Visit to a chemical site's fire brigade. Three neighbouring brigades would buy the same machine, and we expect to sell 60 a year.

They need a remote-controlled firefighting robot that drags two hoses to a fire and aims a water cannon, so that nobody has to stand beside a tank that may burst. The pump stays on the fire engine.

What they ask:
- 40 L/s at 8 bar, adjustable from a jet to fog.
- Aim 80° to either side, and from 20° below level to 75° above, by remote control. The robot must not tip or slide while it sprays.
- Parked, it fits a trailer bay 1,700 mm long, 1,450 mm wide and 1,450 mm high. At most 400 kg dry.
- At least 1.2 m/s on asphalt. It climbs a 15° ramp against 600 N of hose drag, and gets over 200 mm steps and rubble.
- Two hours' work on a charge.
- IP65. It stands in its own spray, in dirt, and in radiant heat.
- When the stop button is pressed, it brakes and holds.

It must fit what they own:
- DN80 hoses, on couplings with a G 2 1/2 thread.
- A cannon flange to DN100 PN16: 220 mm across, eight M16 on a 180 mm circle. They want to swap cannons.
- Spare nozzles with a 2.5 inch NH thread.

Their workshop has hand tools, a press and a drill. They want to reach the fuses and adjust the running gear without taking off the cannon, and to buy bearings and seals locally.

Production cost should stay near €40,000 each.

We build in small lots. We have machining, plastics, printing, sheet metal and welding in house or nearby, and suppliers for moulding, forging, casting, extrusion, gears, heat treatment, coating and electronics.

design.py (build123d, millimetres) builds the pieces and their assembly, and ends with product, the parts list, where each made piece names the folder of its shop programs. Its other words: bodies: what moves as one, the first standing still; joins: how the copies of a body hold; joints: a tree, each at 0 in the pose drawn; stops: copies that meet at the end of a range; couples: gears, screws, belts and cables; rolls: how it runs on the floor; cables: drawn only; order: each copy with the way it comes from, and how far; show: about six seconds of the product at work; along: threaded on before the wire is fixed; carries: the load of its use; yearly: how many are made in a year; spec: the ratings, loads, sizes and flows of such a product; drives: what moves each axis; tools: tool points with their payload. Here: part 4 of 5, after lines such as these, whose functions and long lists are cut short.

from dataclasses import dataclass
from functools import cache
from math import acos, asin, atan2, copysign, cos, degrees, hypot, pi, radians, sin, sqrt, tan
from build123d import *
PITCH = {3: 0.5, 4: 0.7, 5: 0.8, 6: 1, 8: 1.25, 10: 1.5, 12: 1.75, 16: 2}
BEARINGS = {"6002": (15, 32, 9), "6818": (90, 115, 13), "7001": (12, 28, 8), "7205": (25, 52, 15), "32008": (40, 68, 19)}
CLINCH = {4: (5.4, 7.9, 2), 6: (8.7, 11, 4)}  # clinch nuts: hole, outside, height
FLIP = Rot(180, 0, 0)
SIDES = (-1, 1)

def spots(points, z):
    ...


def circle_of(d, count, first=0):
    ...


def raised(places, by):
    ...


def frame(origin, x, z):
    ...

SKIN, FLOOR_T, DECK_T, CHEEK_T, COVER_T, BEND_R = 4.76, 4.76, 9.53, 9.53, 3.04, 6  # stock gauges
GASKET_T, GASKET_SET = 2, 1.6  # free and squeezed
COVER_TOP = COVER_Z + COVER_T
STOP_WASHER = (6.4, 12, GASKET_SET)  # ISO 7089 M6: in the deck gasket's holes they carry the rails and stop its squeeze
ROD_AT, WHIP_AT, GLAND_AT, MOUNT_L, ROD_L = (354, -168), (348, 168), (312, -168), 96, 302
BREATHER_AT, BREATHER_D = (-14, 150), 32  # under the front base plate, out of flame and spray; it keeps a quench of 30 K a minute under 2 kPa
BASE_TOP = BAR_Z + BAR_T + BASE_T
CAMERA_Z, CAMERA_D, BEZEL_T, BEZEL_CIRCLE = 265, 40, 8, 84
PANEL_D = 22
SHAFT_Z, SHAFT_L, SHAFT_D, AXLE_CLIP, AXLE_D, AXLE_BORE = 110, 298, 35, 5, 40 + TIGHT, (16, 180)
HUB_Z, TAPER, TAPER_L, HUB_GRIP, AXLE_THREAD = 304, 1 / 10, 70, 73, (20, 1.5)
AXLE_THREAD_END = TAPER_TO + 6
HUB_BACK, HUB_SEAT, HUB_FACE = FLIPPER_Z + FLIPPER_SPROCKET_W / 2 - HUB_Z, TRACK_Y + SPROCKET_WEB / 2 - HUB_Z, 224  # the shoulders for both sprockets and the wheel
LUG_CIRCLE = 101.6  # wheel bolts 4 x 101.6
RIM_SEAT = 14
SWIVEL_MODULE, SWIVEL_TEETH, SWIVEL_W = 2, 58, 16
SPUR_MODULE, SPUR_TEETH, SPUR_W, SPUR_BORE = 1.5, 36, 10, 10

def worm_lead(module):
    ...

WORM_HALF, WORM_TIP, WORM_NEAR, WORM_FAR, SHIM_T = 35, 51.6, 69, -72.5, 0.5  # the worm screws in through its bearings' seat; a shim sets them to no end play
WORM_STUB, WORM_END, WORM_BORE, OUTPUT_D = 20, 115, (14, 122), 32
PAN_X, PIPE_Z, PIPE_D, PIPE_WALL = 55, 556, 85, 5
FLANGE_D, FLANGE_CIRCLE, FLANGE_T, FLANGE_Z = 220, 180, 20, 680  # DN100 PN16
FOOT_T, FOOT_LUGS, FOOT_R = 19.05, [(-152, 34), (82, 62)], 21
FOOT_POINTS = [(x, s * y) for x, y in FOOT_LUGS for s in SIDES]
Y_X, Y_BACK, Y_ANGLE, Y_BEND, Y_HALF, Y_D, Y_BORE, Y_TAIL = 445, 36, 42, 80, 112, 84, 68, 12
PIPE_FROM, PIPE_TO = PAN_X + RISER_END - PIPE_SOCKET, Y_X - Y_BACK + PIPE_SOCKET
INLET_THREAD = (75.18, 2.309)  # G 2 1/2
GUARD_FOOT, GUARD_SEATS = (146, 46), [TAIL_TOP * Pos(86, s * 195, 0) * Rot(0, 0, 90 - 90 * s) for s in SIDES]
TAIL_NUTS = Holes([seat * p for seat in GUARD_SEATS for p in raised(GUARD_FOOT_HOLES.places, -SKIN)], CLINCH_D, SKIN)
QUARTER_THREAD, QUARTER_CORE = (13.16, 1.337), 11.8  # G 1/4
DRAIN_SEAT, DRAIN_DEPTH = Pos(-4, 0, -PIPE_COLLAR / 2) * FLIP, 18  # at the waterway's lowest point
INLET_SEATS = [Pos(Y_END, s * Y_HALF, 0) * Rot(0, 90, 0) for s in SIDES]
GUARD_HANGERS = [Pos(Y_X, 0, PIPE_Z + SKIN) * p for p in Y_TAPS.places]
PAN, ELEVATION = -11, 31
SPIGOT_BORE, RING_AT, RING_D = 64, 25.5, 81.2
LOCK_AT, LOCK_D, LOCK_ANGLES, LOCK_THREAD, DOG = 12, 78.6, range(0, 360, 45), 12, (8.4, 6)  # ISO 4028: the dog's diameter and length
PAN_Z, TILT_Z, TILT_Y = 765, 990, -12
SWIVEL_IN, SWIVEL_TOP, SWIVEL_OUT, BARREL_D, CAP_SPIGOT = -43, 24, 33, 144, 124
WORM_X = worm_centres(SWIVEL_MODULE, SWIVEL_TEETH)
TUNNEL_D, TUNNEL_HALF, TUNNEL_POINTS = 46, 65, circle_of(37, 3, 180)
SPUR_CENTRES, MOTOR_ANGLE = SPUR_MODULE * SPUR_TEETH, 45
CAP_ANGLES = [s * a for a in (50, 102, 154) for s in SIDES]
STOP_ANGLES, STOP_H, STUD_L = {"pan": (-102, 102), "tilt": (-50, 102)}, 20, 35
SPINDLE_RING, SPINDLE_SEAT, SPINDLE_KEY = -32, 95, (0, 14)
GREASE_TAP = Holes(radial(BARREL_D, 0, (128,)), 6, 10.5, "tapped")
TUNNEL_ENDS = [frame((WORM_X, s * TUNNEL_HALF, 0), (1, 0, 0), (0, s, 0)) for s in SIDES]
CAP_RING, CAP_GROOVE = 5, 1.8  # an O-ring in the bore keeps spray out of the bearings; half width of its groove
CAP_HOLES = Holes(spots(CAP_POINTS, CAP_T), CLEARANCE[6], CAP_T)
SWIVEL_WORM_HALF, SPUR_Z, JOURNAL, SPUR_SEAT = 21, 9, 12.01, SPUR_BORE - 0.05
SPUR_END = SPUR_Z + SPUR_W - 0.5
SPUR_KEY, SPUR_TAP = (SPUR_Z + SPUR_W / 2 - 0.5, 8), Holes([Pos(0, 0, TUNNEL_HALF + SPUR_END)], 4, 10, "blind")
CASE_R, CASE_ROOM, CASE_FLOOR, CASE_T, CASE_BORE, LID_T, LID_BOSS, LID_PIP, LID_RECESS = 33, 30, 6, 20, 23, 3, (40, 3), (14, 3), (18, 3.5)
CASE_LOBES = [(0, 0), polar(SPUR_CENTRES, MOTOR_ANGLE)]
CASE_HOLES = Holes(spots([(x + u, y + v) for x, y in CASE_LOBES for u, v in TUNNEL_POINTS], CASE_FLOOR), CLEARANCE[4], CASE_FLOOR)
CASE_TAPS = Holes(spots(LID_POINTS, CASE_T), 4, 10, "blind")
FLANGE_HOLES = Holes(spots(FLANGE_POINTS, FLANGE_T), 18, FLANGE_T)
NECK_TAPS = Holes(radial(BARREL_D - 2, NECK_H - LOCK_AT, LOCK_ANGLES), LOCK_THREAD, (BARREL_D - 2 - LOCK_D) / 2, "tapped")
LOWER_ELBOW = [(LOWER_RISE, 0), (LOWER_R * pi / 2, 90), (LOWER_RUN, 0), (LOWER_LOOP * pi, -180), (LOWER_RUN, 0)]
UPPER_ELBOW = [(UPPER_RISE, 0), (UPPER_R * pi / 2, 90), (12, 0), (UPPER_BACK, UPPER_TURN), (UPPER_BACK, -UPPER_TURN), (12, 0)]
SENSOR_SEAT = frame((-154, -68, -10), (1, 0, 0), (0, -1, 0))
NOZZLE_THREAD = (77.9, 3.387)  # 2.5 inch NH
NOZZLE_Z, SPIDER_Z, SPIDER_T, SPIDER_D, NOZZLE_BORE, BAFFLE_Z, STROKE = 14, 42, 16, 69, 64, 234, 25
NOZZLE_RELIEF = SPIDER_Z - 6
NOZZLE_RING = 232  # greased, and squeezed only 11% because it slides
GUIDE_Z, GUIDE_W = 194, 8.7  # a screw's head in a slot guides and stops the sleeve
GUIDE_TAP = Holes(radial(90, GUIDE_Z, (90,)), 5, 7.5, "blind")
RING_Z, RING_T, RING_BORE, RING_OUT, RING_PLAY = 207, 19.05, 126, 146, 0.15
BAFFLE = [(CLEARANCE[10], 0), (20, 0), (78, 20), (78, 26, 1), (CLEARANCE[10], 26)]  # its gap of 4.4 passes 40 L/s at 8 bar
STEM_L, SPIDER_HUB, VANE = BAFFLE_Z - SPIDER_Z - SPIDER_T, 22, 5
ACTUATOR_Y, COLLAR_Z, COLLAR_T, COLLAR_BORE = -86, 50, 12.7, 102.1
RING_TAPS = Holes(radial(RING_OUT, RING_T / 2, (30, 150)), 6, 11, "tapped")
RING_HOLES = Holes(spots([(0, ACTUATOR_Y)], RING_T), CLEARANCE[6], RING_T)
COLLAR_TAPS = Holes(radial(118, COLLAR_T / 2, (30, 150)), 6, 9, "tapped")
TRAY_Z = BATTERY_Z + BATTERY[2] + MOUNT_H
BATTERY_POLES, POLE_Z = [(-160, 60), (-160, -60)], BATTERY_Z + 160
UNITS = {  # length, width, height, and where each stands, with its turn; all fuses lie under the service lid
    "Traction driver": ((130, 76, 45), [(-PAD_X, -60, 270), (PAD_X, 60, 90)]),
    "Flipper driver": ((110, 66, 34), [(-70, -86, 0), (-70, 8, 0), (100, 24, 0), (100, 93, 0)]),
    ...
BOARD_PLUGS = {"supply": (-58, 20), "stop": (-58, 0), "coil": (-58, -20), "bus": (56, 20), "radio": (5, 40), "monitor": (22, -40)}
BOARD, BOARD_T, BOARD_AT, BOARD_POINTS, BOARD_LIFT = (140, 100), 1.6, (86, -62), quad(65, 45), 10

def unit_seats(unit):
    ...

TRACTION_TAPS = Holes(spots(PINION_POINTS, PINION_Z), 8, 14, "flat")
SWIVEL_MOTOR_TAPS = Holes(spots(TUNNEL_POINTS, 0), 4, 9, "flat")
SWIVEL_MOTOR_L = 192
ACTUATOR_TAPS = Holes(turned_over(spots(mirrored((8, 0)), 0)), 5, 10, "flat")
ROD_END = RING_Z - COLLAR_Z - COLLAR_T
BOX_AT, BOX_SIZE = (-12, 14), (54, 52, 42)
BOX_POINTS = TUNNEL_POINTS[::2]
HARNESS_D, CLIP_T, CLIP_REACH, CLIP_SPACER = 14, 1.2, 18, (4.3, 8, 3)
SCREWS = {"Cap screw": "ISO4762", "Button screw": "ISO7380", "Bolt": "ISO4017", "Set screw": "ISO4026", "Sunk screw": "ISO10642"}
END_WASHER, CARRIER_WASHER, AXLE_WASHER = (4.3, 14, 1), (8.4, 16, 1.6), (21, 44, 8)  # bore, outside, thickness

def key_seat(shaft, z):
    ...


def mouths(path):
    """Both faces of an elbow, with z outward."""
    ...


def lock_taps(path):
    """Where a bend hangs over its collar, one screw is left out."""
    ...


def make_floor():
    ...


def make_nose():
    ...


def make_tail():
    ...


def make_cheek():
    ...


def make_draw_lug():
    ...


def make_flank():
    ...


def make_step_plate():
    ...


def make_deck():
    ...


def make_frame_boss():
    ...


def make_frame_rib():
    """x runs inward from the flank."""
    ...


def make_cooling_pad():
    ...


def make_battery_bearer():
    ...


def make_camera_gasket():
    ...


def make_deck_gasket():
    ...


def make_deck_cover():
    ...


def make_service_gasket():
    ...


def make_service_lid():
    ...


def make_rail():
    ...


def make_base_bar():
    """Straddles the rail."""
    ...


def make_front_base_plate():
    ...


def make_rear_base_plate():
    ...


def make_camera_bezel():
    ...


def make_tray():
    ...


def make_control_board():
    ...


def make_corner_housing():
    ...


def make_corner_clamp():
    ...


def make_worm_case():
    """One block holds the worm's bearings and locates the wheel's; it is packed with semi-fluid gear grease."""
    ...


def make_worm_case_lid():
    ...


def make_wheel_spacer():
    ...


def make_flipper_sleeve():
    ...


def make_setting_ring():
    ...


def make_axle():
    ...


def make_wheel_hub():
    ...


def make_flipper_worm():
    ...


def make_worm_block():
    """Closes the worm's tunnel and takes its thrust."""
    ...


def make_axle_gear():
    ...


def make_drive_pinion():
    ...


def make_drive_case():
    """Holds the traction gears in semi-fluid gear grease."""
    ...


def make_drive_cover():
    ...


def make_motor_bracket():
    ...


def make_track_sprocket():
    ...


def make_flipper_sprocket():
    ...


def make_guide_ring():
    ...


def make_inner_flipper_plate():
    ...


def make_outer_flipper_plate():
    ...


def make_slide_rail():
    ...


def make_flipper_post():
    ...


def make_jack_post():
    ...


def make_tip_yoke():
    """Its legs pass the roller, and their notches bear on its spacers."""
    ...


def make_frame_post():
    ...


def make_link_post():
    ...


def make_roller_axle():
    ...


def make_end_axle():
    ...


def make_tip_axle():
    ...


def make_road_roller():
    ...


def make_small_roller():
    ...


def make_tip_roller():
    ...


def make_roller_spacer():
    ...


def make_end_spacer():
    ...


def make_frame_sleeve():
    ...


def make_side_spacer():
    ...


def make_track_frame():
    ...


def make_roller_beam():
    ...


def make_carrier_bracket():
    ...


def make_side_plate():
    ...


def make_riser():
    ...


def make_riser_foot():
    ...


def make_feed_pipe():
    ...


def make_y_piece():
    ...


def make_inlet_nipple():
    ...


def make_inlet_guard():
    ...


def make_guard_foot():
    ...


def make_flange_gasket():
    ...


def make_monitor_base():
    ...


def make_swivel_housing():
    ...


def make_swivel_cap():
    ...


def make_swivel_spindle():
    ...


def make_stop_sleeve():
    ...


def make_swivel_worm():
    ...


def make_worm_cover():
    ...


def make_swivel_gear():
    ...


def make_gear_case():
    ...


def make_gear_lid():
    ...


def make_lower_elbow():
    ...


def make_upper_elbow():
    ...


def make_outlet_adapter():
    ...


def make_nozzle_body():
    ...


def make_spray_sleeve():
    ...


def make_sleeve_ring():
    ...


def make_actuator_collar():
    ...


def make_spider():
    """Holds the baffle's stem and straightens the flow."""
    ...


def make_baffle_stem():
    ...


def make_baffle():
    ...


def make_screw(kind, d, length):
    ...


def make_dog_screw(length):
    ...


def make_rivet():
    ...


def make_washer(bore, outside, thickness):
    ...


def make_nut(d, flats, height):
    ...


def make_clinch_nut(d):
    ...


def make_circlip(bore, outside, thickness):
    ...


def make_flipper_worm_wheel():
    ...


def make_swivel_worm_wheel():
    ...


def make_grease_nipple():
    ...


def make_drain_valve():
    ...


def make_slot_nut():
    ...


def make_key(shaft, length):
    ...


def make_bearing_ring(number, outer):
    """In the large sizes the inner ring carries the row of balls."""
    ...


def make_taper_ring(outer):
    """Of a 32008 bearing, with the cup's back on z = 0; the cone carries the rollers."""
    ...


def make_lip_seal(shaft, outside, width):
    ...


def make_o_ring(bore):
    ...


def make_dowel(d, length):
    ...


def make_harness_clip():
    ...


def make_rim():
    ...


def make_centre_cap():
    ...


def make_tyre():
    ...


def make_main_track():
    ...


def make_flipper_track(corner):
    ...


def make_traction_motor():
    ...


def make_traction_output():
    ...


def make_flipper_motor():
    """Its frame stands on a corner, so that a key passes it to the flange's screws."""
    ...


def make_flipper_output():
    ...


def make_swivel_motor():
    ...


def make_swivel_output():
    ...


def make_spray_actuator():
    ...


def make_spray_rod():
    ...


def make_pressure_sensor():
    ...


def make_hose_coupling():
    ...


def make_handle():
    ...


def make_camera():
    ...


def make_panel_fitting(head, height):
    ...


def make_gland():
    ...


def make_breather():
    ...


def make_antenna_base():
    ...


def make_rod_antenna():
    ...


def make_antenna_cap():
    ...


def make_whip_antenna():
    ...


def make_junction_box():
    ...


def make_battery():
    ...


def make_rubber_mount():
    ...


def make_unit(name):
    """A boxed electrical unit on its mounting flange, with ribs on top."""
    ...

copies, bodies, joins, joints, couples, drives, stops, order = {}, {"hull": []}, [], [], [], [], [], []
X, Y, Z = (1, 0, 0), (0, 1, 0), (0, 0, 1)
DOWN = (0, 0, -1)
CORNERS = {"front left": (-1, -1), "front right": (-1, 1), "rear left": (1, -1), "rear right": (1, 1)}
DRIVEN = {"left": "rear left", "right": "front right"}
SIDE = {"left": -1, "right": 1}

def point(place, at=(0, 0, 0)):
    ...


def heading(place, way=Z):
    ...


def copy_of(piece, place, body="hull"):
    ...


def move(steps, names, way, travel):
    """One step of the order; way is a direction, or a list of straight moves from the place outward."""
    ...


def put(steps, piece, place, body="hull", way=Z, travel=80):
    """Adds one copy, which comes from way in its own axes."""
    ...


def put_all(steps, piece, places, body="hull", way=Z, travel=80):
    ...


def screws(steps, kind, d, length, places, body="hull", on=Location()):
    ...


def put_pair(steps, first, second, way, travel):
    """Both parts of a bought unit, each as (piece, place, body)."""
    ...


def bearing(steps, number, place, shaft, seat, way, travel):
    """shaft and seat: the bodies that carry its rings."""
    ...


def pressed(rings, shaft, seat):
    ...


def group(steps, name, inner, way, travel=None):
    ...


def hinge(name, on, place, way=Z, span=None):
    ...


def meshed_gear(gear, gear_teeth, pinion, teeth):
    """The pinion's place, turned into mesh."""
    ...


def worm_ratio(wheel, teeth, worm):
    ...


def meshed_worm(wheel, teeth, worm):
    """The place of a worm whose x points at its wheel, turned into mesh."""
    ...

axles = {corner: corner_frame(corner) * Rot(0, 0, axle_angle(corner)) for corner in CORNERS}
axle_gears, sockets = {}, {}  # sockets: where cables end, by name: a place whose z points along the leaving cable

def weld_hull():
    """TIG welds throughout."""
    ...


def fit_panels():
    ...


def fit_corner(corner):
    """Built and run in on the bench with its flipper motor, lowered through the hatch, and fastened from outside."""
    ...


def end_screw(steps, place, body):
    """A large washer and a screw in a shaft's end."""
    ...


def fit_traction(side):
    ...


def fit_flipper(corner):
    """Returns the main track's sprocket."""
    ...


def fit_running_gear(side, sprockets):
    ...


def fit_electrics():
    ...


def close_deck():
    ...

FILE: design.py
def fit_feed():
    steps, riser_at, fork_at = [], Pos(PAN_X, 0, PIPE_Z), Pos(Y_X, 0, PIPE_Z)
    foot = put(steps, "Riser foot", Pos(PAN_X, 0, BASE_TOP))
    riser = put(steps, "Riser", riser_at)
    pipe = put(steps, "Feed pipe", Pos(PIPE_FROM, 0, PIPE_Z) * Rot(0, 90, 0))
    fork = put(steps, "Y-piece", fork_at, way=X)
    nipples = put_all(steps, "Inlet nipple", [fork_at * seat for seat in INLET_SEATS])
    joins.extend([a, b, "weld"] for a, b in [(riser, foot), (pipe, riser), (fork, pipe), *[(nipple, fork) for nipple in nipples]])  # TIG
    put(steps, "Drain valve", fork_at * DRAIN_SEAT, travel=30)
    group(order, "feed pipe", steps, Z, 80)
    screws(order, "Cap screw", 10, 30, spots(FOOT_POINTS, FOOT_T), on=Pos(PAN_X, 0, BASE_TOP))
    put_all(order, "Hose coupling", [fork_at * seat * Pos(0, 0, 18) for seat in INLET_SEATS])
    steps = []
    guard = put(steps, "Inlet guard", Location())
    joins.extend([name, guard, "weld"] for name in put_all(steps, "Guard foot", GUARD_SEATS, way=DOWN))
    group(order, "guard", steps, Z, 280)
    screws(order, "Button screw", 6, 16, raised(TAIL_NUTS.places, SKIN))
    screws(order, "Button screw", 8, 16, GUARD_HANGERS)


def lock(steps, taps, on, body, length, stud=None):
    """Set screws whose dogs stand in a spigot's holes; the one that looks along stud is long, and is the stop."""
    long = [p for p in taps.places if stud and Vector(heading(on * p)).dot(Vector(stud)) > 0.99]
    screws(steps, "Dog point screw", LOCK_THREAD, length, raised([p for p in taps.places if p not in long], length - taps.depth), body, on)
    put_all(steps, "Stop stud", [on * p for p in raised(long, STUD_L - taps.depth)], body, travel=24)


def o_ring(steps, bore, place, body, way=Z):
    put(steps, f"O-ring {bore}x3", place, body, way, 50)


def fit_swivel(name, at, angle, on, span, speed, elbow_piece, path, clock):
    """A worm-driven swivel with the elbow that it turns, built on the bench; returns the elbow's place."""
    steps, inner, worm_body, motor_body = [], [], f"{name} worm", f"{name} motor"
    spindle_at, rest = at * Rot(0, 0, angle), at * frame((WORM_X, 0, 0), (-1, 0, 0), (0, -1, 0))
    shaft, case, back = meshed_worm(spindle_at, SWIVEL_TEETH, rest), at * TUNNEL_ENDS[0], at * TUNNEL_ENDS[1]
    housing = put(steps, "Swivel housing", at, on)
    o_ring(steps, 81, at * Pos(0, 0, SWIVEL_IN - RING_AT), on, DOWN)
    put(steps, "Grease nipple", at * GREASE_TAP.places[0], on, travel=20)
    spindle = put(inner, "Swivel spindle", spindle_at, name)
    upper = bearing(inner, "6818", at * Pos(0, 0, 12), name, on, Z, 60)
    cap_steps, cap_at = [], at * Pos(0, 0, SWIVEL_TOP)
    cap = put(cap_steps, "Swivel cap", cap_at, on)
    o_ring(cap_steps, 90, cap_at * Pos(0, 0, CAP_RING), on)
    group(inner, f"{name} cap", cap_steps, heading(at), 80)  # pressed on ahead of the worm wheel, while a tube still backs the bearing's outer ring
    put(inner, "Key 5x5x14", spindle_at * key_seat(SPINDLE_SEAT, SPINDLE_KEY[0]), name, travel=20)
    bronze = put(inner, "Swivel worm wheel", spindle_at, name, DOWN)
    joins.append([bronze, spindle, "press"])
    lower = bearing(inner, "6818", at * FLIP * Pos(0, 0, 12), name, on, Z, 50)
    o_ring(inner, 85, at * Pos(0, 0, SPINDLE_RING), name, DOWN)
    group(steps, f"{name} spindle", inner, heading(at), 80)  # the housing is warmed to 60 C, so that the lower bearing drops into its seat
    posts, plain = ([cap_at * p for a, p in zip(CAP_ANGLES, CAP_HOLES.places) if (a in STOP_ANGLES[name]) == stop] for stop in (True, False))
    screws(steps, "Button screw", 6, 20, plain, on)
    stop_steps, elbow_steps, elbow_at = [], [], spindle_at * Pos(0, 0, SWIVEL_OUT) * Rot(0, 0, clock)
    put_all(stop_steps, "Stop sleeve", posts, on)
    screws(stop_steps, "Button screw", 6, 40, raised(posts, STOP_H), on)
    o_ring(elbow_steps, 81, at * Pos(0, 0, SWIVEL_OUT + RING_AT), name)
    put(elbow_steps, elbow_piece, elbow_at, name)
    lock(elbow_steps, lock_taps(path)[0], elbow_at, name, 20, heading(spindle_at, X))
    steps += stop_steps + elbow_steps if name == "pan" else elbow_steps + stop_steps  # the lower elbow hangs over a stop
    worm = copy_of("Swivel worm", shaft, worm_body)
    steps.append({"put": [worm], "from": heading(rest), "travel": 140, "lead": worm_lead(SWIVEL_MODULE), "at": point(rest)})
    for end in (case, back):
        pressed(bearing(steps, "7001", end * Pos(0, 0, -BEARINGS["7001"][2]), worm_body, on, Z, 50), worm, housing)
    pressed(lower, spindle, housing)
    pressed(upper, spindle, cap)
    put(steps, "Worm cover", back, on)
    covered = BOX_POINTS if name == "pan" else []
    screws(steps, "Button screw", 4, 14, spots([p for p in TUNNEL_POINTS if p not in covered], 5), on, back)
    if covered:
        put(steps, "Junction box", back * Pos(0, 0, 5), on)
        screws(steps, "Cap screw", 4, 20, spots(covered, 11), on, back)
    put(steps, "Gear case", case, on)
    face, wheel_at = case * Pos(*CASE_LOBES[1]), shaft * Pos(0, 0, TUNNEL_HALF)
    output = meshed_gear(wheel_at, SPUR_TEETH, face, SPUR_TEETH)
    screws(steps, "Button screw", 4, 14, CASE_HOLES.places[:3], on, case)
    unit = put_pair(steps, ("Swivel motor", face, on), ("Swivel output", output, motor_body), heading(face, DOWN), 60)
    screws(steps, "Button screw", 4, 14, CASE_HOLES.places[3:], on, case)
    gears = []
    for place, body in ((wheel_at, worm_body), (output, motor_body)):
        key = copy_of("Key 3x3x8", place * key_seat(SPUR_BORE, SPUR_KEY[0]), body)
        move(steps, [key], [heading(place, (6, 0, 0)), heading(place, (0, 0, 30))], None)
        gears.append(put(steps, "Swivel gear", place * Pos(0, 0, SPUR_Z), body))
        end_screw(steps, place * Pos(0, 0, SPUR_Z + SPUR_W), body)
    put(steps, "Gear lid", case * Pos(0, 0, CASE_T), on)
    seats = [case * p for p in raised(CASE_TAPS.places, LID_T)]
    if name == "tilt":  # the clip lies over the lid, out of the raised elbow's way
        clip_at = seats.pop(0) * Rot(0, 0, MOTOR_ANGLE - 90) * Pos(0, 0, CLIP_SPACER[2])
        put(steps, "Clip spacer", clip_at * Pos(0, 0, -CLIP_SPACER[2]), on)
        put(steps, "Harness clip", clip_at, on)
        screws(steps, "Button screw", 4, 14, [clip_at * Pos(0, 0, CLIP_T)], on)
    screws(steps, "Button screw", 4, 12, seats, on)
    group(order, f"{name} swivel", steps, heading(at), 60)
    hinge(name, on, at, Z, span)
    hinge(worm_body, on, rest)
    hinge(motor_body, on, face)
    couples.append({"follows": worm_body, "drive": name, "ratio": worm_ratio(spindle_at, SWIVEL_TEETH, rest), "between": [worm, bronze]})
    couples.append({"follows": motor_body, "drive": worm_body, "ratio": -1, "between": gears[::-1]})
    drives.append({"joint": name, "by": unit, "rated": 60, "peak": 120, "speed": speed})  # 2.6 N m x 58 x 0.4
    sockets[f"{name} motor"] = face * Pos(0, 0, -SWIVEL_MOTOR_L) * FLIP
    return elbow_at

def fit_nozzle(at):
    steps, inner, body = [], [], "tilt"
    put(inner, "Outlet adapter", at, body)
    o_ring(inner, 81, at * Pos(0, 0, -RING_AT), body, DOWN)
    group(order, "outlet", inner, heading(at), 60)
    lock(order, lock_taps(UPPER_ELBOW)[1], upper_at, body, 20)
    put(steps, "Nozzle body", at, body)
    inner = []
    put(inner, "Spider", at * Pos(0, 0, SPIDER_Z), body)
    put(inner, "Baffle stem", at * Pos(0, 0, BAFFLE_Z - STEM_L / 2), body)
    screws(inner, "Cap screw", 10, 30, [Pos(0, 0, SPIDER_Z) * FLIP], body, at)
    group(steps, "stem", inner, heading(at, DOWN), 240)
    put(steps, "Nozzle gasket", at * Pos(0, 0, SPIDER_Z - 2.4), body, DOWN)
    put(steps, "Baffle", at * Pos(0, 0, BAFFLE_Z), body)
    screws(steps, "Cap screw", 10, 40, [Pos(0, 0, BAFFLE_Z + BAFFLE[-1][1])], body, at)
    collar_at, ring_at, drive_at = at * Pos(0, 0, COLLAR_Z), at * Pos(0, 0, RING_Z), at * Pos(0, ACTUATOR_Y, COLLAR_Z + COLLAR_T)
    put(steps, "Actuator collar", collar_at, body, travel=240)
    screws(steps, "Set screw", 6, 8, raised(COLLAR_TAPS.places, 0.05), body, collar_at)
    o_ring(steps, 85, at * Pos(0, 0, NOZZLE_RING), body)
    unit = put_pair(steps, ("Spray actuator", drive_at, body), ("Spray rod", drive_at, "spray"), heading(at, (0, -1, 0)), 60)
    screws(steps, "Cap screw", 5, 20, raised(ACTUATOR_TAPS.places, COLLAR_T), body, drive_at)
    inner = []
    sleeve = put(inner, "Spray sleeve", at, "spray")
    put(inner, "Sleeve ring", ring_at, "spray", DOWN, 90)
    screws(inner, "Set screw", 6, 10, raised(RING_TAPS.places, -RING_PLAY / 2), "spray", ring_at)
    group(steps, "sleeve", inner, heading(at), 140)
    screws(steps, "Cap screw", 6, 30, RING_HOLES.places, "spray", ring_at)
    guide = screws(steps, "Cap screw", 5, 6, GUIDE_TAP.places, body, at)
    group(order, "nozzle", steps, heading(at), 60)
    joints.append({"name": "spray", "type": "slide", "on": body, "moves": "spray", "at": point(at, (0, 0, GUIDE_Z)), "axis": heading(at), "range": [0, STROKE]})
    stops.extend({"joint": "spray", "at": end, "between": [sleeve, guide[0]]} for end in (0, STROKE))
    drives.append({"joint": "spray", "by": unit, "rated": 400, "peak": 600, "speed": 5})
    sockets["spray"] = drive_at * Pos(-36, -13, 44) * Rot(0, -90, 0)


weld_hull()
fit_panels()
for corner in sorted(CORNERS, key=lambda corner: corner in DRIVEN.values()):
    fit_corner(corner)
for side in SIDE:
    fit_traction(side)
fit_electrics()
close_deck()
fit_feed()
main_sprockets = {corner: fit_flipper(corner) for corner in CORNERS}
for side in SIDE:
    fit_running_gear(side, main_sprockets)

base_at, pan_at = Pos(PAN_X, 0, FLANGE_Z), Pos(PAN_X, 0, PAN_Z)
put(order, "Flange gasket", base_at * Pos(0, 0, -GASKET_SET))
put(order, "Monitor base", base_at)
put_all(order, "Washer M16", [base_at * p for p in FLANGE_HOLES.places])
screws(order, "Bolt", 16, 45, raised(FLANGE_HOLES.places, 3), on=base_at)
lower_at = fit_swivel("pan", pan_at, PAN, "hull", [-90 - PAN, 90 - PAN], 24, "Lower elbow", LOWER_ELBOW, 90)
lock(order, NECK_TAPS, base_at, "hull", 30)
tilt_at = pan_at * Rot(0, 0, PAN) * Pos(0, TILT_Y, TILT_Z - PAN_Z) * Rot(-90, 0, 0)
upper_at = fit_swivel("tilt", tilt_at, ELEVATION, "pan", [-30 - ELEVATION, 90 - ELEVATION], 10, "Upper elbow", UPPER_ELBOW, 0)
lock(order, lock_taps(LOWER_ELBOW)[1], lower_at, "pan", 20)
put(order, "Pressure sensor", upper_at * SENSOR_SEAT, "tilt")
nozzle_at = upper_at * mouths(UPPER_ELBOW)[1] * Rot(0, 0, 180)
fit_nozzle(nozzle_at)
rod_at, whip_at = spots([ROD_AT, WHIP_AT], COVER_TOP + MOUNT_L)
put_pair(order, ("Rod antenna", rod_at), ("Antenna cap", rod_at * Pos(0, 0, ROD_L)), Z, 80)
put(order, "Whip antenna", whip_at)
for corner in CORNERS:
    rim_at = axles[corner] * Pos(0, 0, HUB_Z + HUB_FACE)
    put_pair(order, ("Rim", rim_at, f"wheel {corner}"), ("Tyre", rim_at, f"wheel {corner}"), heading(rim_at), 130)
    screws(order, "Cap screw", 12, 30, spots(circle_of(LUG_CIRCLE, 4), RIM_SEAT), f"wheel {corner}", rim_at)
    joins.append([put(order, "Centre cap", rim_at * Pos(0, 0, 24), f"wheel {corner}", travel=110), f"Rim-{len(copies['Rim'])}", "press"])  # it is held by sprung clips


# Cables

cables = []
POWER_LEVEL, SIGNAL_LEVEL, MOTOR_LEVEL = 440, 428, 340
BATTERY_CABLE, TRACTION_CORE, FLIPPER_LEAD = 9.5, 7, 8  # one core of 25 mm2, one of 10 mm2, and a lead with cores of 1.5 mm2


def bent(corners, d, body="hull", on=Location()):
    """Points along straight runs from corner to corner, joined by bends of 3.3 diameters' radius."""
    corners = [Vector(corner) for corner in corners]
    ways = [(b - a).normalized() for a, b in zip(corners, corners[1:])]
    marks = [(corners[0], ways[0])]
    for corner, before, after in zip(corners[1:], ways, ways[1:]):
        reach = 3.3 * d * tan(radians(before.get_angle(after)) / 2)
        marks += [(corner - before * reach, before), (corner + after * reach, after)]
    marks.append((corners[-1], ways[-1]))
    return [[body, point(on, at), heading(on, way)] for at, way in marks]


def cable(d, *stretches, finish="black rubber"):
    cables.append({"d": d, "finish": finish, "through": [mark for stretch in stretches for mark in stretch]})


def top_of(unit, x=0, y=0, copy=0):
    """A terminal on top of a unit."""
    return point(unit_seats(unit)[copy], (x, y, UNITS[unit][0][2]))


def plug(name, y=0):
    return BOARD_AT[0] + BOARD_PLUGS[name][0], BOARD_AT[1] + BOARD_PLUGS[name][1] + y, TRAY_Z + BOARD_LIFT + BOARD_T


def arch(d, start, end, level=SIGNAL_LEVEL, by=(), finish="black rubber"):
    """From one upright terminal to another, under the deck cover."""
    cable(d, bent([start, (*start[:2], level), *by, (*end[:2], level), end], d), finish=finish)


def wire_supply():
    for (_, y), end, finish in zip(BATTERY_POLES, (top_of("Fuse", 20, 14), top_of("Distribution block", -44, 10)), ("red rubber", "black rubber")):
        cable(BATTERY_CABLE, bent([(-204, y, POLE_Z), (-250, y, POLE_Z), (-250, y, POWER_LEVEL), (*end[:2], POWER_LEVEL), end], BATTERY_CABLE), finish=finish)
    arch(BATTERY_CABLE, top_of("Fuse", -20, 14), top_of("Contactor", -12, 14), POWER_LEVEL, finish="red rubber")
    arch(BATTERY_CABLE, top_of("Contactor", 12, -14), top_of("Distribution block", 44, -10), POWER_LEVEL, finish="red rubber")
    arch(5, top_of("Converter", -36, 0), top_of("Distribution block", -44, -10))
    arch(7, top_of("Converter", 36, 26), plug("supply"), POWER_LEVEL, by=[(-20, 26, POWER_LEVEL)])
    arch(4, plug("coil"), top_of("Contactor", 14, 12), by=[(0, -40, SIGNAL_LEVEL), (24, 60, SIGNAL_LEVEL)])
    arch(4, plug("radio"), top_of("Radio", 36, 26))
    for name, end in (("Stop button", plug("stop")), ("Power button", top_of("Converter", 36, -26)), ("Charging socket", top_of("Fuse", 20, -14))):
        x, y, z = point(sockets[name])
        cable(5, bent([(x, y, z), (x, y, 388), (470, y, 388), (400, y * 0.8, 418), (200, y * 0.8, 418), (end[0] + 50, end[1], SIGNAL_LEVEL), (*end[:2], SIGNAL_LEVEL), end], 5))
    x, y, z = point(sockets["Charging socket"], (8, 0, 0))
    minus = top_of("Distribution block", 44, 10)
    cable(5, bent([(x, y, z), (x, y, 380), (470, y, 380), (400, 40, 420), (60, 40, 420), (*minus[:2], 420), minus], 5))
    arch(5, top_of("Fuse", -20, -14), top_of("Converter", -36, -26), finish="red rubber")
    for end, name in ((-1, "front camera"), (1, "rear camera")):
        radio = top_of("Radio", 16 * end, 0)
        cable(5, bent([radio, (*radio[:2], 420), (end * 340, radio[1], 420), (end * 500, 0, 420), (end * 500, 0, CAMERA_Z), point(sockets[name])], 5))
    for at, x in ((ROD_AT, -36), (WHIP_AT, 36)):
        radio = top_of("Radio", x, -26)
        cable(4, bent([radio, (*radio[:2], 414), (*at, 414), (*at, COVER_TOP - 14)], 4))


def wire_drives():
    """Each driver has its supply, the bus from its neighbour, and its motor's power and encoder leads."""
    chain = [("Flipper driver", 2, "rear left"), ("Traction driver", 1, "left"), ("Flipper driver", 3, "rear right"), ("Flipper driver", 1, "front right"), ("Flipper driver", 0, "front left"), ("Traction driver", 0, "right")]
    last = plug("bus")
    for k, (unit, copy, motor) in enumerate(chain):
        bar, terminal = 30 - 12 * k, lambda x, y: top_of(unit, x, y, copy)
        power, encoder = (point(sockets[f"{motor} {lead}"]) for lead in ("power", "encoder"))
        if unit == "Traction driver":
            for pole, finish in zip(SIDES, ("red rubber", "black rubber")):
                arch(TRACTION_CORE, top_of("Distribution block", bar, 10 * pole), terminal(-46, 10 * pole), POWER_LEVEL, finish=finish)
            for x, y in circle_of(9, 3):
                arch(TRACTION_CORE, terminal(2.5 * y * copysign(1, power[0]) - 24, -31), (power[0] + x, power[1] + y, power[2]), MOTOR_LEVEL, finish="orange rubber")
            arch(4, terminal(26, -31), (encoder[0] + 6, *encoder[1:]), MOTOR_LEVEL)
            arch(5, terminal(10, -31), encoder, MOTOR_LEVEL, finish="green rubber")
            bus = terminal(46, -12), terminal(46, 8)
        else:
            out = copysign(37, power[0])
            arch(FLIPPER_LEAD, top_of("Distribution block", bar), terminal(-out, 0), POWER_LEVEL)
            arch(FLIPPER_LEAD, terminal(out, -copysign(20, power[1])), power, SIGNAL_LEVEL, [(power[0] + copysign(24, out), 0.6 * power[1], SIGNAL_LEVEL)], "orange rubber")
            arch(5, terminal(out, 0), encoder, finish="green rubber")
            bus = terminal(-out, -26), terminal(-out, 26)
        arch(3, last, bus[0], 420)
        last = bus[1]


def coil(start, end, radius, turns):
    """A spiral lead, which stretches: its first half moves with the nozzle, its second with the tilt housing."""
    axis = Plane(start, z_dir=Vector(end) - Vector(start)).location
    helix = axis * Edge.make_helix((length := (Vector(end) - Vector(start)).length) / turns, length, radius)
    return [["tilt" if k < 2 * turns else "pan", point(Location(), helix @ (t := k / (4 * turns))), heading(Location(), helix % t)] for k in range(4 * turns + 1)]


def wire_monitor():
    x, y, z = point(copies["Junction box"][0], (*BOX_AT, BOX_SIZE[2] / 2))
    half_x, half_z, half_y = (size / 2 for size in BOX_SIZE)
    cable(9.5, bent([plug("monitor"), (*plug("monitor")[:2], 410), (200, -160, 410), (*GLAND_AT, 410), (*GLAND_AT, 548), (294, -95, 590), (294, 0, 618), (278, 55, 660), (235, y, 695), (190, y, z - 12), (x + half_x, y, z - 12)], 9.5))
    end = point(sockets["pan motor"])
    cable(6, bent([end, (end[0], 160, end[2]), (x, 160, z), (x, y + half_y, z)], 6))
    cable(4, bent([(end[0] + 29, -45, end[2]), (215, -45, end[2]), (205, -104, 765), (160, -104, 795), (130, -104, 778), (92, -104, 800), (56, -104, 762), (74, -104, 724), (130, -90, 722), (175, -30, 730), (175, y, z + 12), (x + half_x, y, z + 12)], 4), finish="white rubber")
    # The wrapped harness hangs from its clip on the tilt drive; it is 450 long, and the ends of the pan range ask 380
    clip, lift = copies["Harness clip"][0], HARNESS_D / 2 + 1.5 * CLIP_T
    cable(HARNESS_D, bent([point(clip, (CLIP_REACH, -20, lift)), point(clip, (CLIP_REACH, 30, lift)), point(clip, (CLIP_REACH - 52, 82, lift)), (175, 105, 990)], HARNESS_D, "pan"), bent([(150, 150, 900), (x, y + 10, 850), (x, y + 10, z + half_z)], HARNESS_D))
    into = [point(tilt_at.inverse() * clip, (CLIP_REACH, back, lift)) for back in (-45, -20)]
    motor_x, motor_z = WORM_X + CASE_LOBES[1][0], CASE_LOBES[1][1]
    cable(5, bent([(motor_x + 20.5, 110, motor_z - 20.5), (motor_x + 55, 110, motor_z - 55), (motor_x + 55, 10, motor_z - 55), (130, -95, -60), (30, -100, -78), (-2, -100, -58), into[1]], 5, "pan", tilt_at))
    cable(4, bent([(motor_x, -30, motor_z - 29), (motor_x, -30, -45), (80, -75, -52), (40, -106, -62), (10, -104, -46), into[1]], 4, "pan", tilt_at), finish="white rubber")
    spray, sensor = (upper_at.inverse() * place for place in (sockets["spray"], upper_at * SENSOR_SEAT * Pos(0, 0, 24)))
    splice = (-135, -86, 42)
    sx, sy, sz = spray.position
    cable(5, bent([(sx, sy, sz), (sx, sy, 72), (-225, 0, 72), (-190, splice[1], 42), splice], 5, "tilt", upper_at))
    sx, sy, sz = sensor.position
    cable(3, bent([(sx, sy, sz + 23), (sx, sy, 38), splice], 3, "tilt", upper_at))
    turn = point(tilt_at, (0, into[0][1] - 4, into[0][2] + 4))
    cable(4, bent([splice, (splice[0] + 6, *splice[1:])], 4, "tilt", upper_at), coil(point(upper_at, (splice[0] + 14, *splice[1:])), turn, 12, 9), bent(into, 4, "pan", tilt_at))


wire_supply()
wire_drives()
wire_monitor()


def placed(piece, shape):
    return [place * shape for place in copies[piece]]


if __name__ == "__main__":
    assembly = Compound(children=[
        *placed("Floor", make_floor()),  # Floor
        *placed("Battery bearer", make_battery_bearer()),  # Battery bearer
        *placed("Cooling pad", make_cooling_pad()),  # Cooling pad
        *placed("Frame rib", make_frame_rib()),  # Frame rib
        *placed("Nose", make_nose()),  # Nose
        *placed("Tail", make_tail()),  # Tail
        *placed("Cheek", make_cheek()),  # Cheek
        *placed("Draw lug", make_draw_lug()),  # Draw lug
        *placed("Deck", make_deck()),  # Deck
        *placed("Flank", make_flank()),  # Flank
        *placed("Frame boss", make_frame_boss()),  # Frame boss
        *placed("Step plate", make_step_plate()),  # Step plate
        *placed("Handle", make_handle()),  # Handle
        *placed("Camera gasket", make_camera_gasket()),  # Camera gasket
        *placed("Camera", make_camera()),  # Camera
        *placed("Camera bezel", make_camera_bezel()),  # Camera bezel
        *placed("Stop button", make_panel_fitting(32, 16)),  # Stop button
        *placed("Power button", make_panel_fitting(32, 10)),  # Power button
        *placed("Charging socket", make_panel_fitting(40, 12)),  # Charging socket
        *placed("Flipper sleeve", make_flipper_sleeve()),  # Flipper sleeve
        *placed("Sleeve seal", make_lip_seal(95, 115, 8)),  # Sleeve seal
        *placed("Bearing 6818 inner", make_bearing_ring("6818", False)),  # Bearing 6818 inner
        *placed("Bearing 6818 outer", make_bearing_ring("6818", True)),  # Bearing 6818 outer
        *placed("Corner housing", make_corner_housing()),  # Corner housing
        *placed("Worm case", make_worm_case()),  # Worm case
        *placed("Wheel spacer", make_wheel_spacer()),  # Wheel spacer
        *placed("Worm case lid", make_worm_case_lid()),  # Worm case lid
        *placed("Corner clamp", make_corner_clamp()),  # Corner clamp
        *placed("Bearing 32008 inner", make_taper_ring(False)),  # Bearing 32008 inner
        *placed("Bearing 32008 outer", make_taper_ring(True)),  # Bearing 32008 outer
        *placed("Setting ring", make_setting_ring()),  # Setting ring
        *placed("Axle", make_axle()),  # Axle
        *placed("Axle seal", make_lip_seal(40, 55, 7)),  # Axle seal
        *placed("Dowel 8x18", make_dowel(8, 18)),  # Dowel 8x18
        *placed("Dowel 6x24", make_dowel(6, 24)),  # Dowel 6x24
        *placed("O-ring 121x3", make_o_ring(121)),  # O-ring 121x3
        *placed("O-ring 183x3", make_o_ring(183)),  # O-ring 183x3
        *placed("Flipper worm wheel", make_flipper_worm_wheel()),  # Flipper worm wheel
        *placed("Axle gear", make_axle_gear()),  # Axle gear
        *placed("Drive case", make_drive_case()),  # Drive case
        *placed("Drive cover", make_drive_cover()),  # Drive cover
        *placed("Traction motor", make_traction_motor()),  # Traction motor
        *placed("Traction output", make_traction_output()),  # Traction output
        *placed("Motor bracket", make_motor_bracket()),  # Motor bracket
        *placed("Drive pinion", make_drive_pinion()),  # Drive pinion
        *placed("Flipper motor", make_flipper_motor()),  # Flipper motor
        *placed("Flipper output", make_flipper_output()),  # Flipper output
        *placed("Worm block", make_worm_block()),  # Worm block
        *placed("Worm shim", make_washer(42, 51.9, SHIM_T)),  # Worm shim
        *placed("Flipper worm", make_flipper_worm()),  # Flipper worm
        *placed("Bearing 7205 inner", make_bearing_ring("7205", False)),  # Bearing 7205 inner
        *placed("Bearing 7205 outer", make_bearing_ring("7205", True)),  # Bearing 7205 outer
        *placed("Battery", make_battery()),  # Battery
        *placed("Rubber mount", make_rubber_mount()),  # Rubber mount
        *placed("Tray", make_tray()),  # Tray
        *placed("Control board", make_control_board()),  # Control board
        *placed("Traction driver", make_unit("Traction driver")),  # Traction driver
        *placed("Flipper driver", make_unit("Flipper driver")),  # Flipper driver
        *placed("Converter", make_unit("Converter")),  # Converter
        *placed("Radio", make_unit("Radio")),  # Radio
        *placed("Contactor", make_unit("Contactor")),  # Contactor
        *placed("Fuse", make_unit("Fuse")),  # Fuse
        *placed("Distribution block", make_unit("Distribution block")),  # Distribution block
        *placed("Deck gasket", make_deck_gasket()),  # Deck gasket
        *placed("Deck cover", make_deck_cover()),  # Deck cover
        *placed("Service gasket", make_service_gasket()),  # Service gasket
        *placed("Service lid", make_service_lid()),  # Service lid
        *placed("Cable gland", make_gland()),  # Cable gland
        *placed("Breather", make_breather()),  # Breather
        *placed("Antenna base", make_antenna_base()),  # Antenna base
        *placed("Rail", make_rail()),  # Rail
        *placed("Base bar", make_base_bar()),  # Base bar
        *placed("Front base plate", make_front_base_plate()),  # Front base plate
        *placed("Rear base plate", make_rear_base_plate()),  # Rear base plate
        *placed("Riser foot", make_riser_foot()),  # Riser foot
        *placed("Riser", make_riser()),  # Riser
        *placed("Feed pipe", make_feed_pipe()),  # Feed pipe
        *placed("Y-piece", make_y_piece()),  # Y-piece
        *placed("Inlet nipple", make_inlet_nipple()),  # Inlet nipple
        *placed("Drain valve", make_drain_valve()),  # Drain valve
        *placed("Hose coupling", make_hose_coupling()),  # Hose coupling
        *placed("Inlet guard", make_inlet_guard()),  # Inlet guard
        *placed("Guard foot", make_guard_foot()),  # Guard foot
        *placed("Inner flipper plate", make_inner_flipper_plate()),  # Inner flipper plate
        *placed("Flipper post", make_flipper_post()),  # Flipper post
        *placed("Jack post", make_jack_post()),  # Jack post
        *placed("Tip yoke", make_tip_yoke()),  # Tip yoke
        *placed("Tip axle", make_tip_axle()),  # Tip axle
        *placed("Bearing 6002 inner", make_bearing_ring("6002", False)),  # Bearing 6002 inner
        *placed("Bearing 6002 outer", make_bearing_ring("6002", True)),  # Bearing 6002 outer
        *placed("Tip roller", make_tip_roller()),  # Tip roller
        *placed("Roller spacer", make_roller_spacer()),  # Roller spacer
        *placed("Flipper sprocket", make_flipper_sprocket()),  # Flipper sprocket
        *placed("Guide ring", make_guide_ring()),  # Guide ring
        *placed("Slide rail", make_slide_rail()),  # Slide rail
        *placed("Flipper track front left", make_flipper_track("front left")),  # Flipper track front left
        *placed("Outer flipper plate", make_outer_flipper_plate()),  # Outer flipper plate
        *placed("Wheel hub", make_wheel_hub()),  # Wheel hub
        *placed("Axle washer", make_washer(*AXLE_WASHER)),  # Axle washer
        *placed("Axle nut", make_nut(AXLE_THREAD[0], 30, 20)),  # Axle nut
        *placed("Track sprocket", make_track_sprocket()),  # Track sprocket
        *placed("Flipper track front right", make_flipper_track("front right")),  # Flipper track front right
        *placed("Flipper track rear left", make_flipper_track("rear left")),  # Flipper track rear left
        *placed("Flipper track rear right", make_flipper_track("rear right")),  # Flipper track rear right
        *placed("Track frame", make_track_frame()),  # Track frame
        *placed("Roller beam", make_roller_beam()),  # Roller beam
        *placed("Carrier bracket", make_carrier_bracket()),  # Carrier bracket
        *placed("Frame post", make_frame_post()),  # Frame post
        *placed("Link post", make_link_post()),  # Link post
        *placed("Roller axle", make_roller_axle()),  # Roller axle
        *placed("Road roller", make_road_roller()),  # Road roller
        *placed("Small roller", make_small_roller()),  # Small roller
        *placed("End axle", make_end_axle()),  # End axle
        *placed("End spacer", make_end_spacer()),  # End spacer
        *placed("Frame sleeve", make_frame_sleeve()),  # Frame sleeve
        *placed("Main track", make_main_track()),  # Main track
        *placed("Side spacer", make_side_spacer()),  # Side spacer
        *placed("Side plate", make_side_plate()),  # Side plate
        *placed("Flange gasket", make_flange_gasket()),  # Flange gasket
        *placed("Monitor base", make_monitor_base()),  # Monitor base
        *placed("Swivel housing", make_swivel_housing()),  # Swivel housing
        *placed("O-ring 85x3", make_o_ring(85)),  # O-ring 85x3
        *placed("O-ring 81x3", make_o_ring(81)),  # O-ring 81x3
        *placed("O-ring 90x3", make_o_ring(90)),  # O-ring 90x3
        *placed("Swivel spindle", make_swivel_spindle()),  # Swivel spindle
        *placed("Swivel worm wheel", make_swivel_worm_wheel()),  # Swivel worm wheel
        *placed("Swivel cap", make_swivel_cap()),  # Swivel cap
        *placed("Stop sleeve", make_stop_sleeve()),  # Stop sleeve
        *placed("Stop stud", make_dog_screw(STUD_L)),  # Stop stud
        *placed("Grease nipple", make_grease_nipple()),  # Grease nipple
        *placed("Lower elbow", make_lower_elbow()),  # Lower elbow
        *placed("Swivel worm", make_swivel_worm()),  # Swivel worm
        *placed("Bearing 7001 inner", make_bearing_ring("7001", False)),  # Bearing 7001 inner
        *placed("Bearing 7001 outer", make_bearing_ring("7001", True)),  # Bearing 7001 outer
        *placed("Worm cover", make_worm_cover()),  # Worm cover
        *placed("Junction box", make_junction_box()),  # Junction box
        *placed("Gear case", make_gear_case()),  # Gear case
        *placed("Swivel motor", make_swivel_motor()),  # Swivel motor
        *placed("Swivel output", make_swivel_output()),  # Swivel output
        *placed("Swivel gear", make_swivel_gear()),  # Swivel gear
        *placed("Gear lid", make_gear_lid()),  # Gear lid
        *placed("Upper elbow", make_upper_elbow()),  # Upper elbow
        *placed("Clip spacer", make_washer(*CLIP_SPACER)),  # Clip spacer
        *placed("Harness clip", make_harness_clip()),  # Harness clip
        *placed("Pressure sensor", make_pressure_sensor()),  # Pressure sensor
        *placed("Outlet adapter", make_outlet_adapter()),  # Outlet adapter
        *placed("Nozzle body", make_nozzle_body()),  # Nozzle body
        *placed("Spider", make_spider()),  # Spider
        *placed("Baffle stem", make_baffle_stem()),  # Baffle stem
        *placed("Nozzle gasket", make_washer(63, 77.5, 2.4)),  # Nozzle gasket
        *placed("Baffle", make_baffle()),  # Baffle
        *placed("Actuator collar", make_actuator_collar()),  # Actuator collar
        *placed("Spray actuator", make_spray_actuator()),  # Spray actuator
        *placed("Spray rod", make_spray_rod()),  # Spray rod
        *placed("Spray sleeve", make_spray_sleeve()),  # Spray sleeve
        *placed("Sleeve ring", make_sleeve_ring()),  # Sleeve ring
        *placed("Rod antenna", make_rod_antenna()),  # Rod antenna
        *placed("Antenna cap", make_antenna_cap()),  # Antenna cap
        *placed("Whip antenna", make_whip_antenna()),  # Whip antenna
        *placed("Rim", make_rim()),  # Rim
        *placed("Tyre", make_tyre()),  # Tyre
        *placed("Centre cap", make_centre_cap()),  # Centre cap
        *placed("Bolt M8x70", make_screw("Bolt", 8, 70)),  # Bolt M8x70
        *placed("Bolt M10x40", make_screw("Bolt", 10, 40)),  # Bolt M10x40
        *placed("Bolt M16x45", make_screw("Bolt", 16, 45)),  # Bolt M16x45
        *placed("Button screw M4x8", make_screw("Button screw", 4, 8)),  # Button screw M4x8
        *placed("Button screw M4x10", make_screw("Button screw", 4, 10)),  # Button screw M4x10
        *placed("Button screw M4x12", make_screw("Button screw", 4, 12)),  # Button screw M4x12
        *placed("Button screw M4x14", make_screw("Button screw", 4, 14)),  # Button screw M4x14
        *placed("Button screw M6x10", make_screw("Button screw", 6, 10)),  # Button screw M6x10
        *placed("Button screw M6x16", make_screw("Button screw", 6, 16)),  # Button screw M6x16
        *placed("Button screw M6x20", make_screw("Button screw", 6, 20)),  # Button screw M6x20
        *placed("Button screw M6x40", make_screw("Button screw", 6, 40)),  # Button screw M6x40
        *placed("Button screw M8x16", make_screw("Button screw", 8, 16)),  # Button screw M8x16
        *placed("Button screw M8x20", make_screw("Button screw", 8, 20)),  # Button screw M8x20
        *placed("Cap screw M3x8", make_screw("Cap screw", 3, 8)),  # Cap screw M3x8
        *placed("Cap screw M4x20", make_screw("Cap screw", 4, 20)),  # Cap screw M4x20
        *placed("Cap screw M5x6", make_screw("Cap screw", 5, 6)),  # Cap screw M5x6
        *placed("Cap screw M5x20", make_screw("Cap screw", 5, 20)),  # Cap screw M5x20
        *placed("Cap screw M5x60", make_screw("Cap screw", 5, 60)),  # Cap screw M5x60
        *placed("Cap screw M6x16", make_screw("Cap screw", 6, 16)),  # Cap screw M6x16
        *placed("Cap screw M6x20", make_screw("Cap screw", 6, 20)),  # Cap screw M6x20
        *placed("Cap screw M6x25", make_screw("Cap screw", 6, 25)),  # Cap screw M6x25
        *placed("Cap screw M6x30", make_screw("Cap screw", 6, 30)),  # Cap screw M6x30
        *placed("Cap screw M8x20", make_screw("Cap screw", 8, 20)),  # Cap screw M8x20
        *placed("Cap screw M8x30", make_screw("Cap screw", 8, 30)),  # Cap screw M8x30
        *placed("Cap screw M10x30", make_screw("Cap screw", 10, 30)),  # Cap screw M10x30
        *placed("Cap screw M10x40", make_screw("Cap screw", 10, 40)),  # Cap screw M10x40
        *placed("Cap screw M12x30", make_screw("Cap screw", 12, 30)),  # Cap screw M12x30
        *placed("Cap screw M16x30", make_screw("Cap screw", 16, 30)),  # Cap screw M16x30
        *placed("Cap screw M16x100", make_screw("Cap screw", 16, 100)),  # Cap screw M16x100
        *placed("Circlip 35", make_circlip(33, 40, 1.5)),  # Circlip 35
        *placed("Circlip 68", make_circlip(59, 71, 2.5)),  # Circlip 68
        *placed("Circlip 90", make_circlip(86.5, 99, 3)),  # Circlip 90
        *placed("Clinch nut M4", make_clinch_nut(4)),  # Clinch nut M4
        *placed("Clinch nut M6", make_clinch_nut(6)),  # Clinch nut M6
        *placed("Dog point screw M12x20", make_dog_screw(20)),  # Dog point screw M12x20
        *placed("Dog point screw M12x30", make_dog_screw(30)),  # Dog point screw M12x30
        *placed("End washer M4", make_washer(*END_WASHER)),  # End washer M4
        *placed("Key 3x3x8", make_key(10, 8)),  # Key 3x3x8
        *placed("Key 5x5x14", make_key(SPINDLE_SEAT, 14)),  # Key 5x5x14
        *placed("Key 6x6x40", make_key(WORM_STUB, 40)),  # Key 6x6x40
        *placed("Key 10x8x45", make_key(35, 45)),  # Key 10x8x45
        *placed("Nut M8", make_nut(8, 13, 6.8)),  # Nut M8
        *placed("Panel nut M22", make_nut(PANEL_D, 27, 5)),  # Panel nut M22
        *placed("Rivet 5x22", make_rivet()),  # Rivet 5x22
        *placed("Sealing washer M10", make_washer(10.7, 18, 1.5)),  # Sealing washer M10
        *placed("Set screw M6x8", make_screw("Set screw", 6, 8)),  # Set screw M6x8
        *placed("Set screw M6x10", make_screw("Set screw", 6, 10)),  # Set screw M6x10
        *placed("Slot nut M8", make_slot_nut()),  # Slot nut M8
        *placed("Standoff M3x10", make_washer(3, 4.2, BOARD_LIFT)),  # Standoff M3x10
        *placed("Sunk screw M4x12", make_screw("Sunk screw", 4, 12)),  # Sunk screw M4x12
        *placed("Thin nut M16", make_nut(16, 20, 4)),  # Thin nut M16
        *placed("Thin nut M32", make_nut(BREATHER_D, 36, 5)),  # Thin nut M32
        *placed("Washer M6", make_washer(*STOP_WASHER)),  # Washer M6
        *placed("Washer M8", make_washer(*CARRIER_WASHER)),  # Washer M8
        *placed("Washer M16", make_washer(17, 30, 3)),  # Washer M16
    ])

RED, BLACK, BRIGHT, STAINLESS = "#d41f1a paint", "black anodised", "aluminium", "stainless steel"
SHEET, BAR, STRONG, CAST, ALLOY, SS = "aluminium 5052-H32", "aluminium 6061-T6", "aluminium 7075-T6", "aluminium A356", "alloy steel 42CrMo4", "stainless steel 304"
MADE = [  # material, finish, pieces
    (SHEET, RED, ["Floor", "Nose", "Tail", "Cheek", "Flank", "Frame rib", "Step plate", "Deck", "Deck cover", "Service lid", "Inlet guard", "Guard foot"]),
    (SHEET, BRIGHT, ["Tray", "Cooling pad", "Drive cover"]),
    (BAR, RED, ["Frame boss", "Battery bearer", "Draw lug", "Outer flipper plate", "Riser foot", "Feed pipe", "Monitor base", "Swivel cap", "Gear case", "Gear lid", "Worm cover", "Outlet adapter"]),
    (BAR, BLACK, ["Base bar", "Front base plate", "Rear base plate", "Camera bezel", "Track sprocket", "Road roller", "Small roller", "Tip roller", "Flipper sprocket", "Guide ring", "Flipper post", "Frame post", "Link post", "Frame sleeve", "Corner housing", "Corner clamp", "Jack post", "Nozzle body", "Spray sleeve", "Actuator collar"]),
    (BAR, BRIGHT, ["Worm case", "Worm case lid", "Worm block", "Wheel spacer", "Drive case", "Motor bracket", "Inlet nipple", "Sleeve ring", "Side spacer", "Roller spacer", "End spacer", "Baffle"]),
    ("aluminium 6063-T6", BRIGHT, ["Rail"]),
    (STRONG, BLACK, ["Flipper sleeve", "Wheel hub", "Swivel spindle", "Spider", "Tip yoke"]),
    (STRONG, RED, ["Inner flipper plate"]),
    (CAST, RED, ["Riser", "Swivel housing", "Lower elbow", "Upper elbow"]),
    (CAST, BRIGHT, ["Y-piece"]),
    (ALLOY, "blackened steel", ["Axle", "Flipper worm", "Axle gear", "Drive pinion", "Swivel gear"]),
    ("mild steel S235", "black paint", ["Roller beam", "Carrier bracket"]),
    (SS, STAINLESS, ["Track frame", "Side plate"]),
    ("stainless steel 303", STAINLESS, ["Roller axle", "End axle", "Tip axle", "Baffle stem", "Stop sleeve", "Setting ring"]),
    ("stainless steel 420", STAINLESS, ["Swivel worm"]),
    ("PA6", "black plastic", ["Slide rail"]),
    ("rubber EPDM", "black rubber", ["Deck gasket", "Service gasket", "Camera gasket", "Flange gasket"]),
    ("FR4", "green plastic", ["Control board"]),
]
pieces = {name: {"folder": name.lower().replace(" ", "_").replace("-", "_"), "material": material, "finish": finish} for material, finish, names in MADE for name in names}


def thread(male, d, pitch, start, end, at=(0, 0)):
    return {"male": male, "d": d, "pitch": pitch, "from": [*at, start], "to": [*at, end]}


def tapped(holes):
    return [{"male": False, "d": holes.d, "pitch": PITCH[holes.d], "from": point(p), "to": point(p, (0, 0, -holes.depth))} for p in holes.places]


def buy(piece, name, finish, material, grams=None, threads=None, **more):
    pieces[piece] = {"bought": name, "finish": finish, "material": material, **({"grams": grams} if grams else {}), **({"threads": threads} if threads else {}), **more}


pieces["Axle"]["threads"] = [thread(True, *AXLE_THREAD, AXLE_THREAD_END, SHAFT_L)]
pieces["Inlet nipple"]["threads"] = [thread(True, *INLET_THREAD, 23, 42)]
pieces["Outlet adapter"]["threads"] = [thread(True, *NOZZLE_THREAD, 20, 40)]
pieces["Nozzle body"]["threads"] = [thread(False, *NOZZLE_THREAD, NOZZLE_Z, NOZZLE_RELIEF)]
for piece in copies:
    kind, _, size = piece.rpartition(" ")
    if kind in SCREWS:
        pieces[piece] = {"bought": f"{SCREWS[kind]} {size}", "finish": "blackened steel" if kind == "Cap screw" else STAINLESS, "material": SS}
    elif kind == "Dog point screw":
        buy(piece, f"dog point set screw ISO 4028 {size}", RED, SS, None, [thread(True, LOCK_THREAD, PITCH[LOCK_THREAD], 0, DOG[1] - int(size[-2:]))])
    elif kind == "Dowel":
        pieces[piece] = {"bought": f"ISO2338 {size}"}
    elif kind == "O-ring":
        pieces[piece] = {"bought": f"ORING {size}", "material": "rubber EPDM" if size == "81x3" else "rubber NBR"}
    elif kind == "Key":
        buy(piece, f"parallel key DIN 6885 A {size}", "steel", "steel C45")
    elif kind == "Circlip":
        buy(piece, f"circlip DIN {472 if size == '68' else 471} {size}", "blackened steel", "spring steel", flexible=True)
    elif kind == "Bearing 6002":
        pieces[piece] = {"bought": kind.upper()}
    elif kind == "Bearing 32008":
        buy(piece, "taper roller bearing 32008 X", "steel", "bearing steel 100Cr6")
    elif kind.startswith("Bearing"):
        buy(piece, f"angular contact ball bearing {kind[-4:]}" if kind.startswith("Bearing 7") else f"ball bearing {kind[-4:]}-2RS", "steel", "bearing steel 100Cr6")
    elif piece.startswith("Flipper track"):
        buy(piece, "corded rubber track 48 wide, 39 links of 39.3", "black rubber", "rubber NR")
pieces.update({f"Clinch nut M{d}": {"bought": f"CLINCH M{d}"} for d in CLINCH})
pieces["Nut M8"] = {"bought": "ISO4032 M8", "finish": STAINLESS, "material": SS}
pieces["Rivet 5x22"] = {"bought": "RIVET 5x22", "finish": BRIGHT, "material": SHEET}

pieces.update({"Washer M6": {"bought": "ISO7089 M6"}, "Washer M8": {"bought": "ISO7089 M8", "finish": STAINLESS, "material": SS}, "Standoff M3x10": {"bought": "STANDOFF M3x10"}, "Washer M16": {"bought": "ISO7089 M16"}, "Cable gland": {"bought": "GLAND M16"}})
WHEEL, TRACTION, FLIPPER_DRIVE = "alloy wheel 12 x 7, 4 x 101.6, with tyre 205/30-12", "servo gearmotor 48 V 1.5 kW 3000 rpm, planetary 40:1 with output flange, brake 8 N m, encoder", "servo gearmotor 48 V 400 W 3000 rpm, planetary 28:1 with hollow output 20, brake, absolute encoder"
SWIVEL_DRIVE, SPRAY_DRIVE = "sealed DC motor 24 V 80 W with planetary gearbox, 235 rpm, multi-turn absolute encoder", "linear actuator 24 V 400 N, 25 mm stroke, with limit switches"
ROD_ANTENNA = "glass fibre video antenna 1.4 GHz"
buy("Main track", "corded rubber track 90 wide, 76 links of 39.2", "black rubber", "rubber NR")
buy("Rim", WHEEL, "polished aluminium", CAST, 4200, inside="black paint")
buy("Tyre", WHEEL, "black rubber", "rubber NR", 4200)
buy("Centre cap", "wheel centre cap 58", "black plastic", "ABS")
buy("Traction motor", TRACTION, "black paint", BAR, 12500)
buy("Traction output", TRACTION, "steel", ALLOY, None, tapped(TRACTION_TAPS))
buy("Flipper motor", FLIPPER_DRIVE, "black paint", BAR, 3000)
buy("Flipper output", FLIPPER_DRIVE, "steel", ALLOY)
buy("Swivel motor", SWIVEL_DRIVE, RED, BAR, 1400, tapped(SWIVEL_MOTOR_TAPS))
buy("Swivel output", SWIVEL_DRIVE, "steel", ALLOY, None, [thread(False, 4, PITCH[4], SPUR_END, SPUR_END - SPUR_TAP.depth)])
buy("Spray actuator", SPRAY_DRIVE, "dark grey paint", BAR, 480, tapped(ACTUATOR_TAPS))
buy("Spray rod", SPRAY_DRIVE, STAINLESS, SS, 70, [thread(False, 6, 1, ROD_END, ROD_END - 13)])
# The two worm wheels are no catalogue parts: a gear cutter makes them to these drawings and to suit the worms, as this shop hobs no throat
buy("Flipper worm wheel", "throated worm wheel, module 4, 38 teeth, CuSn12, bored 90 with two keyways", "bronze", "phosphor bronze")  # 290 MPa on its flanks at 480 N m
buy("Swivel worm wheel", "throated worm wheel ring, module 2, 58 teeth, CuSn12, bored 95 with keyway", "bronze", "phosphor bronze")  # 190 MPa at 60 N m
buy("Worm shim", "shim ring DIN 988 42 x 52 x 0.5", "steel", "steel C45")
buy("Grease nipple", "grease nipple DIN 71412 A M6", STAINLESS, SS, None, [thread(True, 6, 1, 0, -5.5)])
buy("Drain valve", "automatic drain valve R 1/4, sprung open below 0.5 bar", STAINLESS, SS, None, [thread(True, *QUARTER_THREAD, 0, -11)])
buy("Sleeve seal", "rotary shaft seal 95 x 115 x 8", "black rubber", "rubber NBR", 45)
buy("Axle seal", "rotary shaft seal 40 x 55 x 7", "black rubber", "rubber NBR", 12)
buy("Nozzle gasket", "hose gasket 2.5 inch NH", "black rubber", "rubber EPDM")
buy("Sealing washer M10", "bonded sealing washer M10", STAINLESS, SS)
buy("Clip spacer", "spacer 4.3 x 8 x 3", STAINLESS, SS)
buy("Harness clip", "cushioned P-clip 14", STAINLESS, SS)
buy("End washer M4", "body washer M4 x 14", STAINLESS, SS)
buy("Axle washer", "heavy washer DIN 7349 21 x 44 x 8", "zinc steel", "steel C45")
buy("Axle nut", "all-metal lock nut ISO 10513 M20 x 1.5", "zinc steel", "steel C45", None, [thread(False, *AXLE_THREAD, 0, 20)])
buy("Stop stud", f"dog point set screw ISO 4028 M{LOCK_THREAD}x{STUD_L}", RED, SS, None, [thread(True, LOCK_THREAD, PITCH[LOCK_THREAD], 0, DOG[1] - STUD_L)])
buy("Breather", "membrane breather M32 x 1.5 with seal, IP68, 16 L/min at 1.2 kPa, bursts open at 15 kPa", "black plastic", "PA6-GF30 V0", None, [thread(True, BREATHER_D, 1.5, 0, -10)])
buy("Thin nut M32", "gland lock nut M32 x 1.5", "nickel", "brass C360", None, [thread(False, BREATHER_D, 1.5, 0, 5)])
buy("Slot nut M8", "T-slot nut M8 for slot 8", STAINLESS, SS, None, [thread(False, 8, 1.25, -5, 2)])
buy("Thin nut M16", "gland lock nut M16 x 1.5", "nickel", "brass C360", None, [thread(False, 16, 1.5, 0, 4)])
buy("Panel nut M22", "panel lock nut M22 x 1", "nickel", "brass C360", None, [thread(False, PANEL_D, 1, 0, 5)])
buy("Stop button", "emergency stop switch 22 mm, latching, two break contacts, 24 V 6 A, IP67", "#b01818 plastic", "PA6", 45, [thread(True, PANEL_D, 1, 0, -16)])
buy("Power button", "power switch 22 mm, latching, with lamp, 60 V 15 A, IP67", "#5a82d2 plastic", "PA6", 40, [thread(True, PANEL_D, 1, 0, -16)])
buy("Charging socket", "charging socket 22 mm, 2 pole, 60 V 20 A, with cap, IP67", "grey plastic", "PA6", 50, [thread(True, PANEL_D, 1, 0, -16)])
buy("Camera", "driving camera 24 V 2 W, IP67", "black plastic", BAR, 140)
buy("Handle", "aluminium chest handle 216 with back plate, 1 kN", "black paint", BAR, 220)
buy("Hose coupling", "fire hose coupling DN80 with check valve and seat gasket, G 2 1/2", "#d8402a paint", CAST, 780, [thread(False, *INLET_THREAD, 0, 24)])
buy("Pressure sensor", "pressure transmitter 0 to 1.6 MPa, 24 V, G 1/4", RED, SS, 180, [thread(True, *QUARTER_THREAD, 0, -12)])
buy("Junction box", "sealed junction box with plugs, IP67", "black plastic", "PA6-GF30", 160)
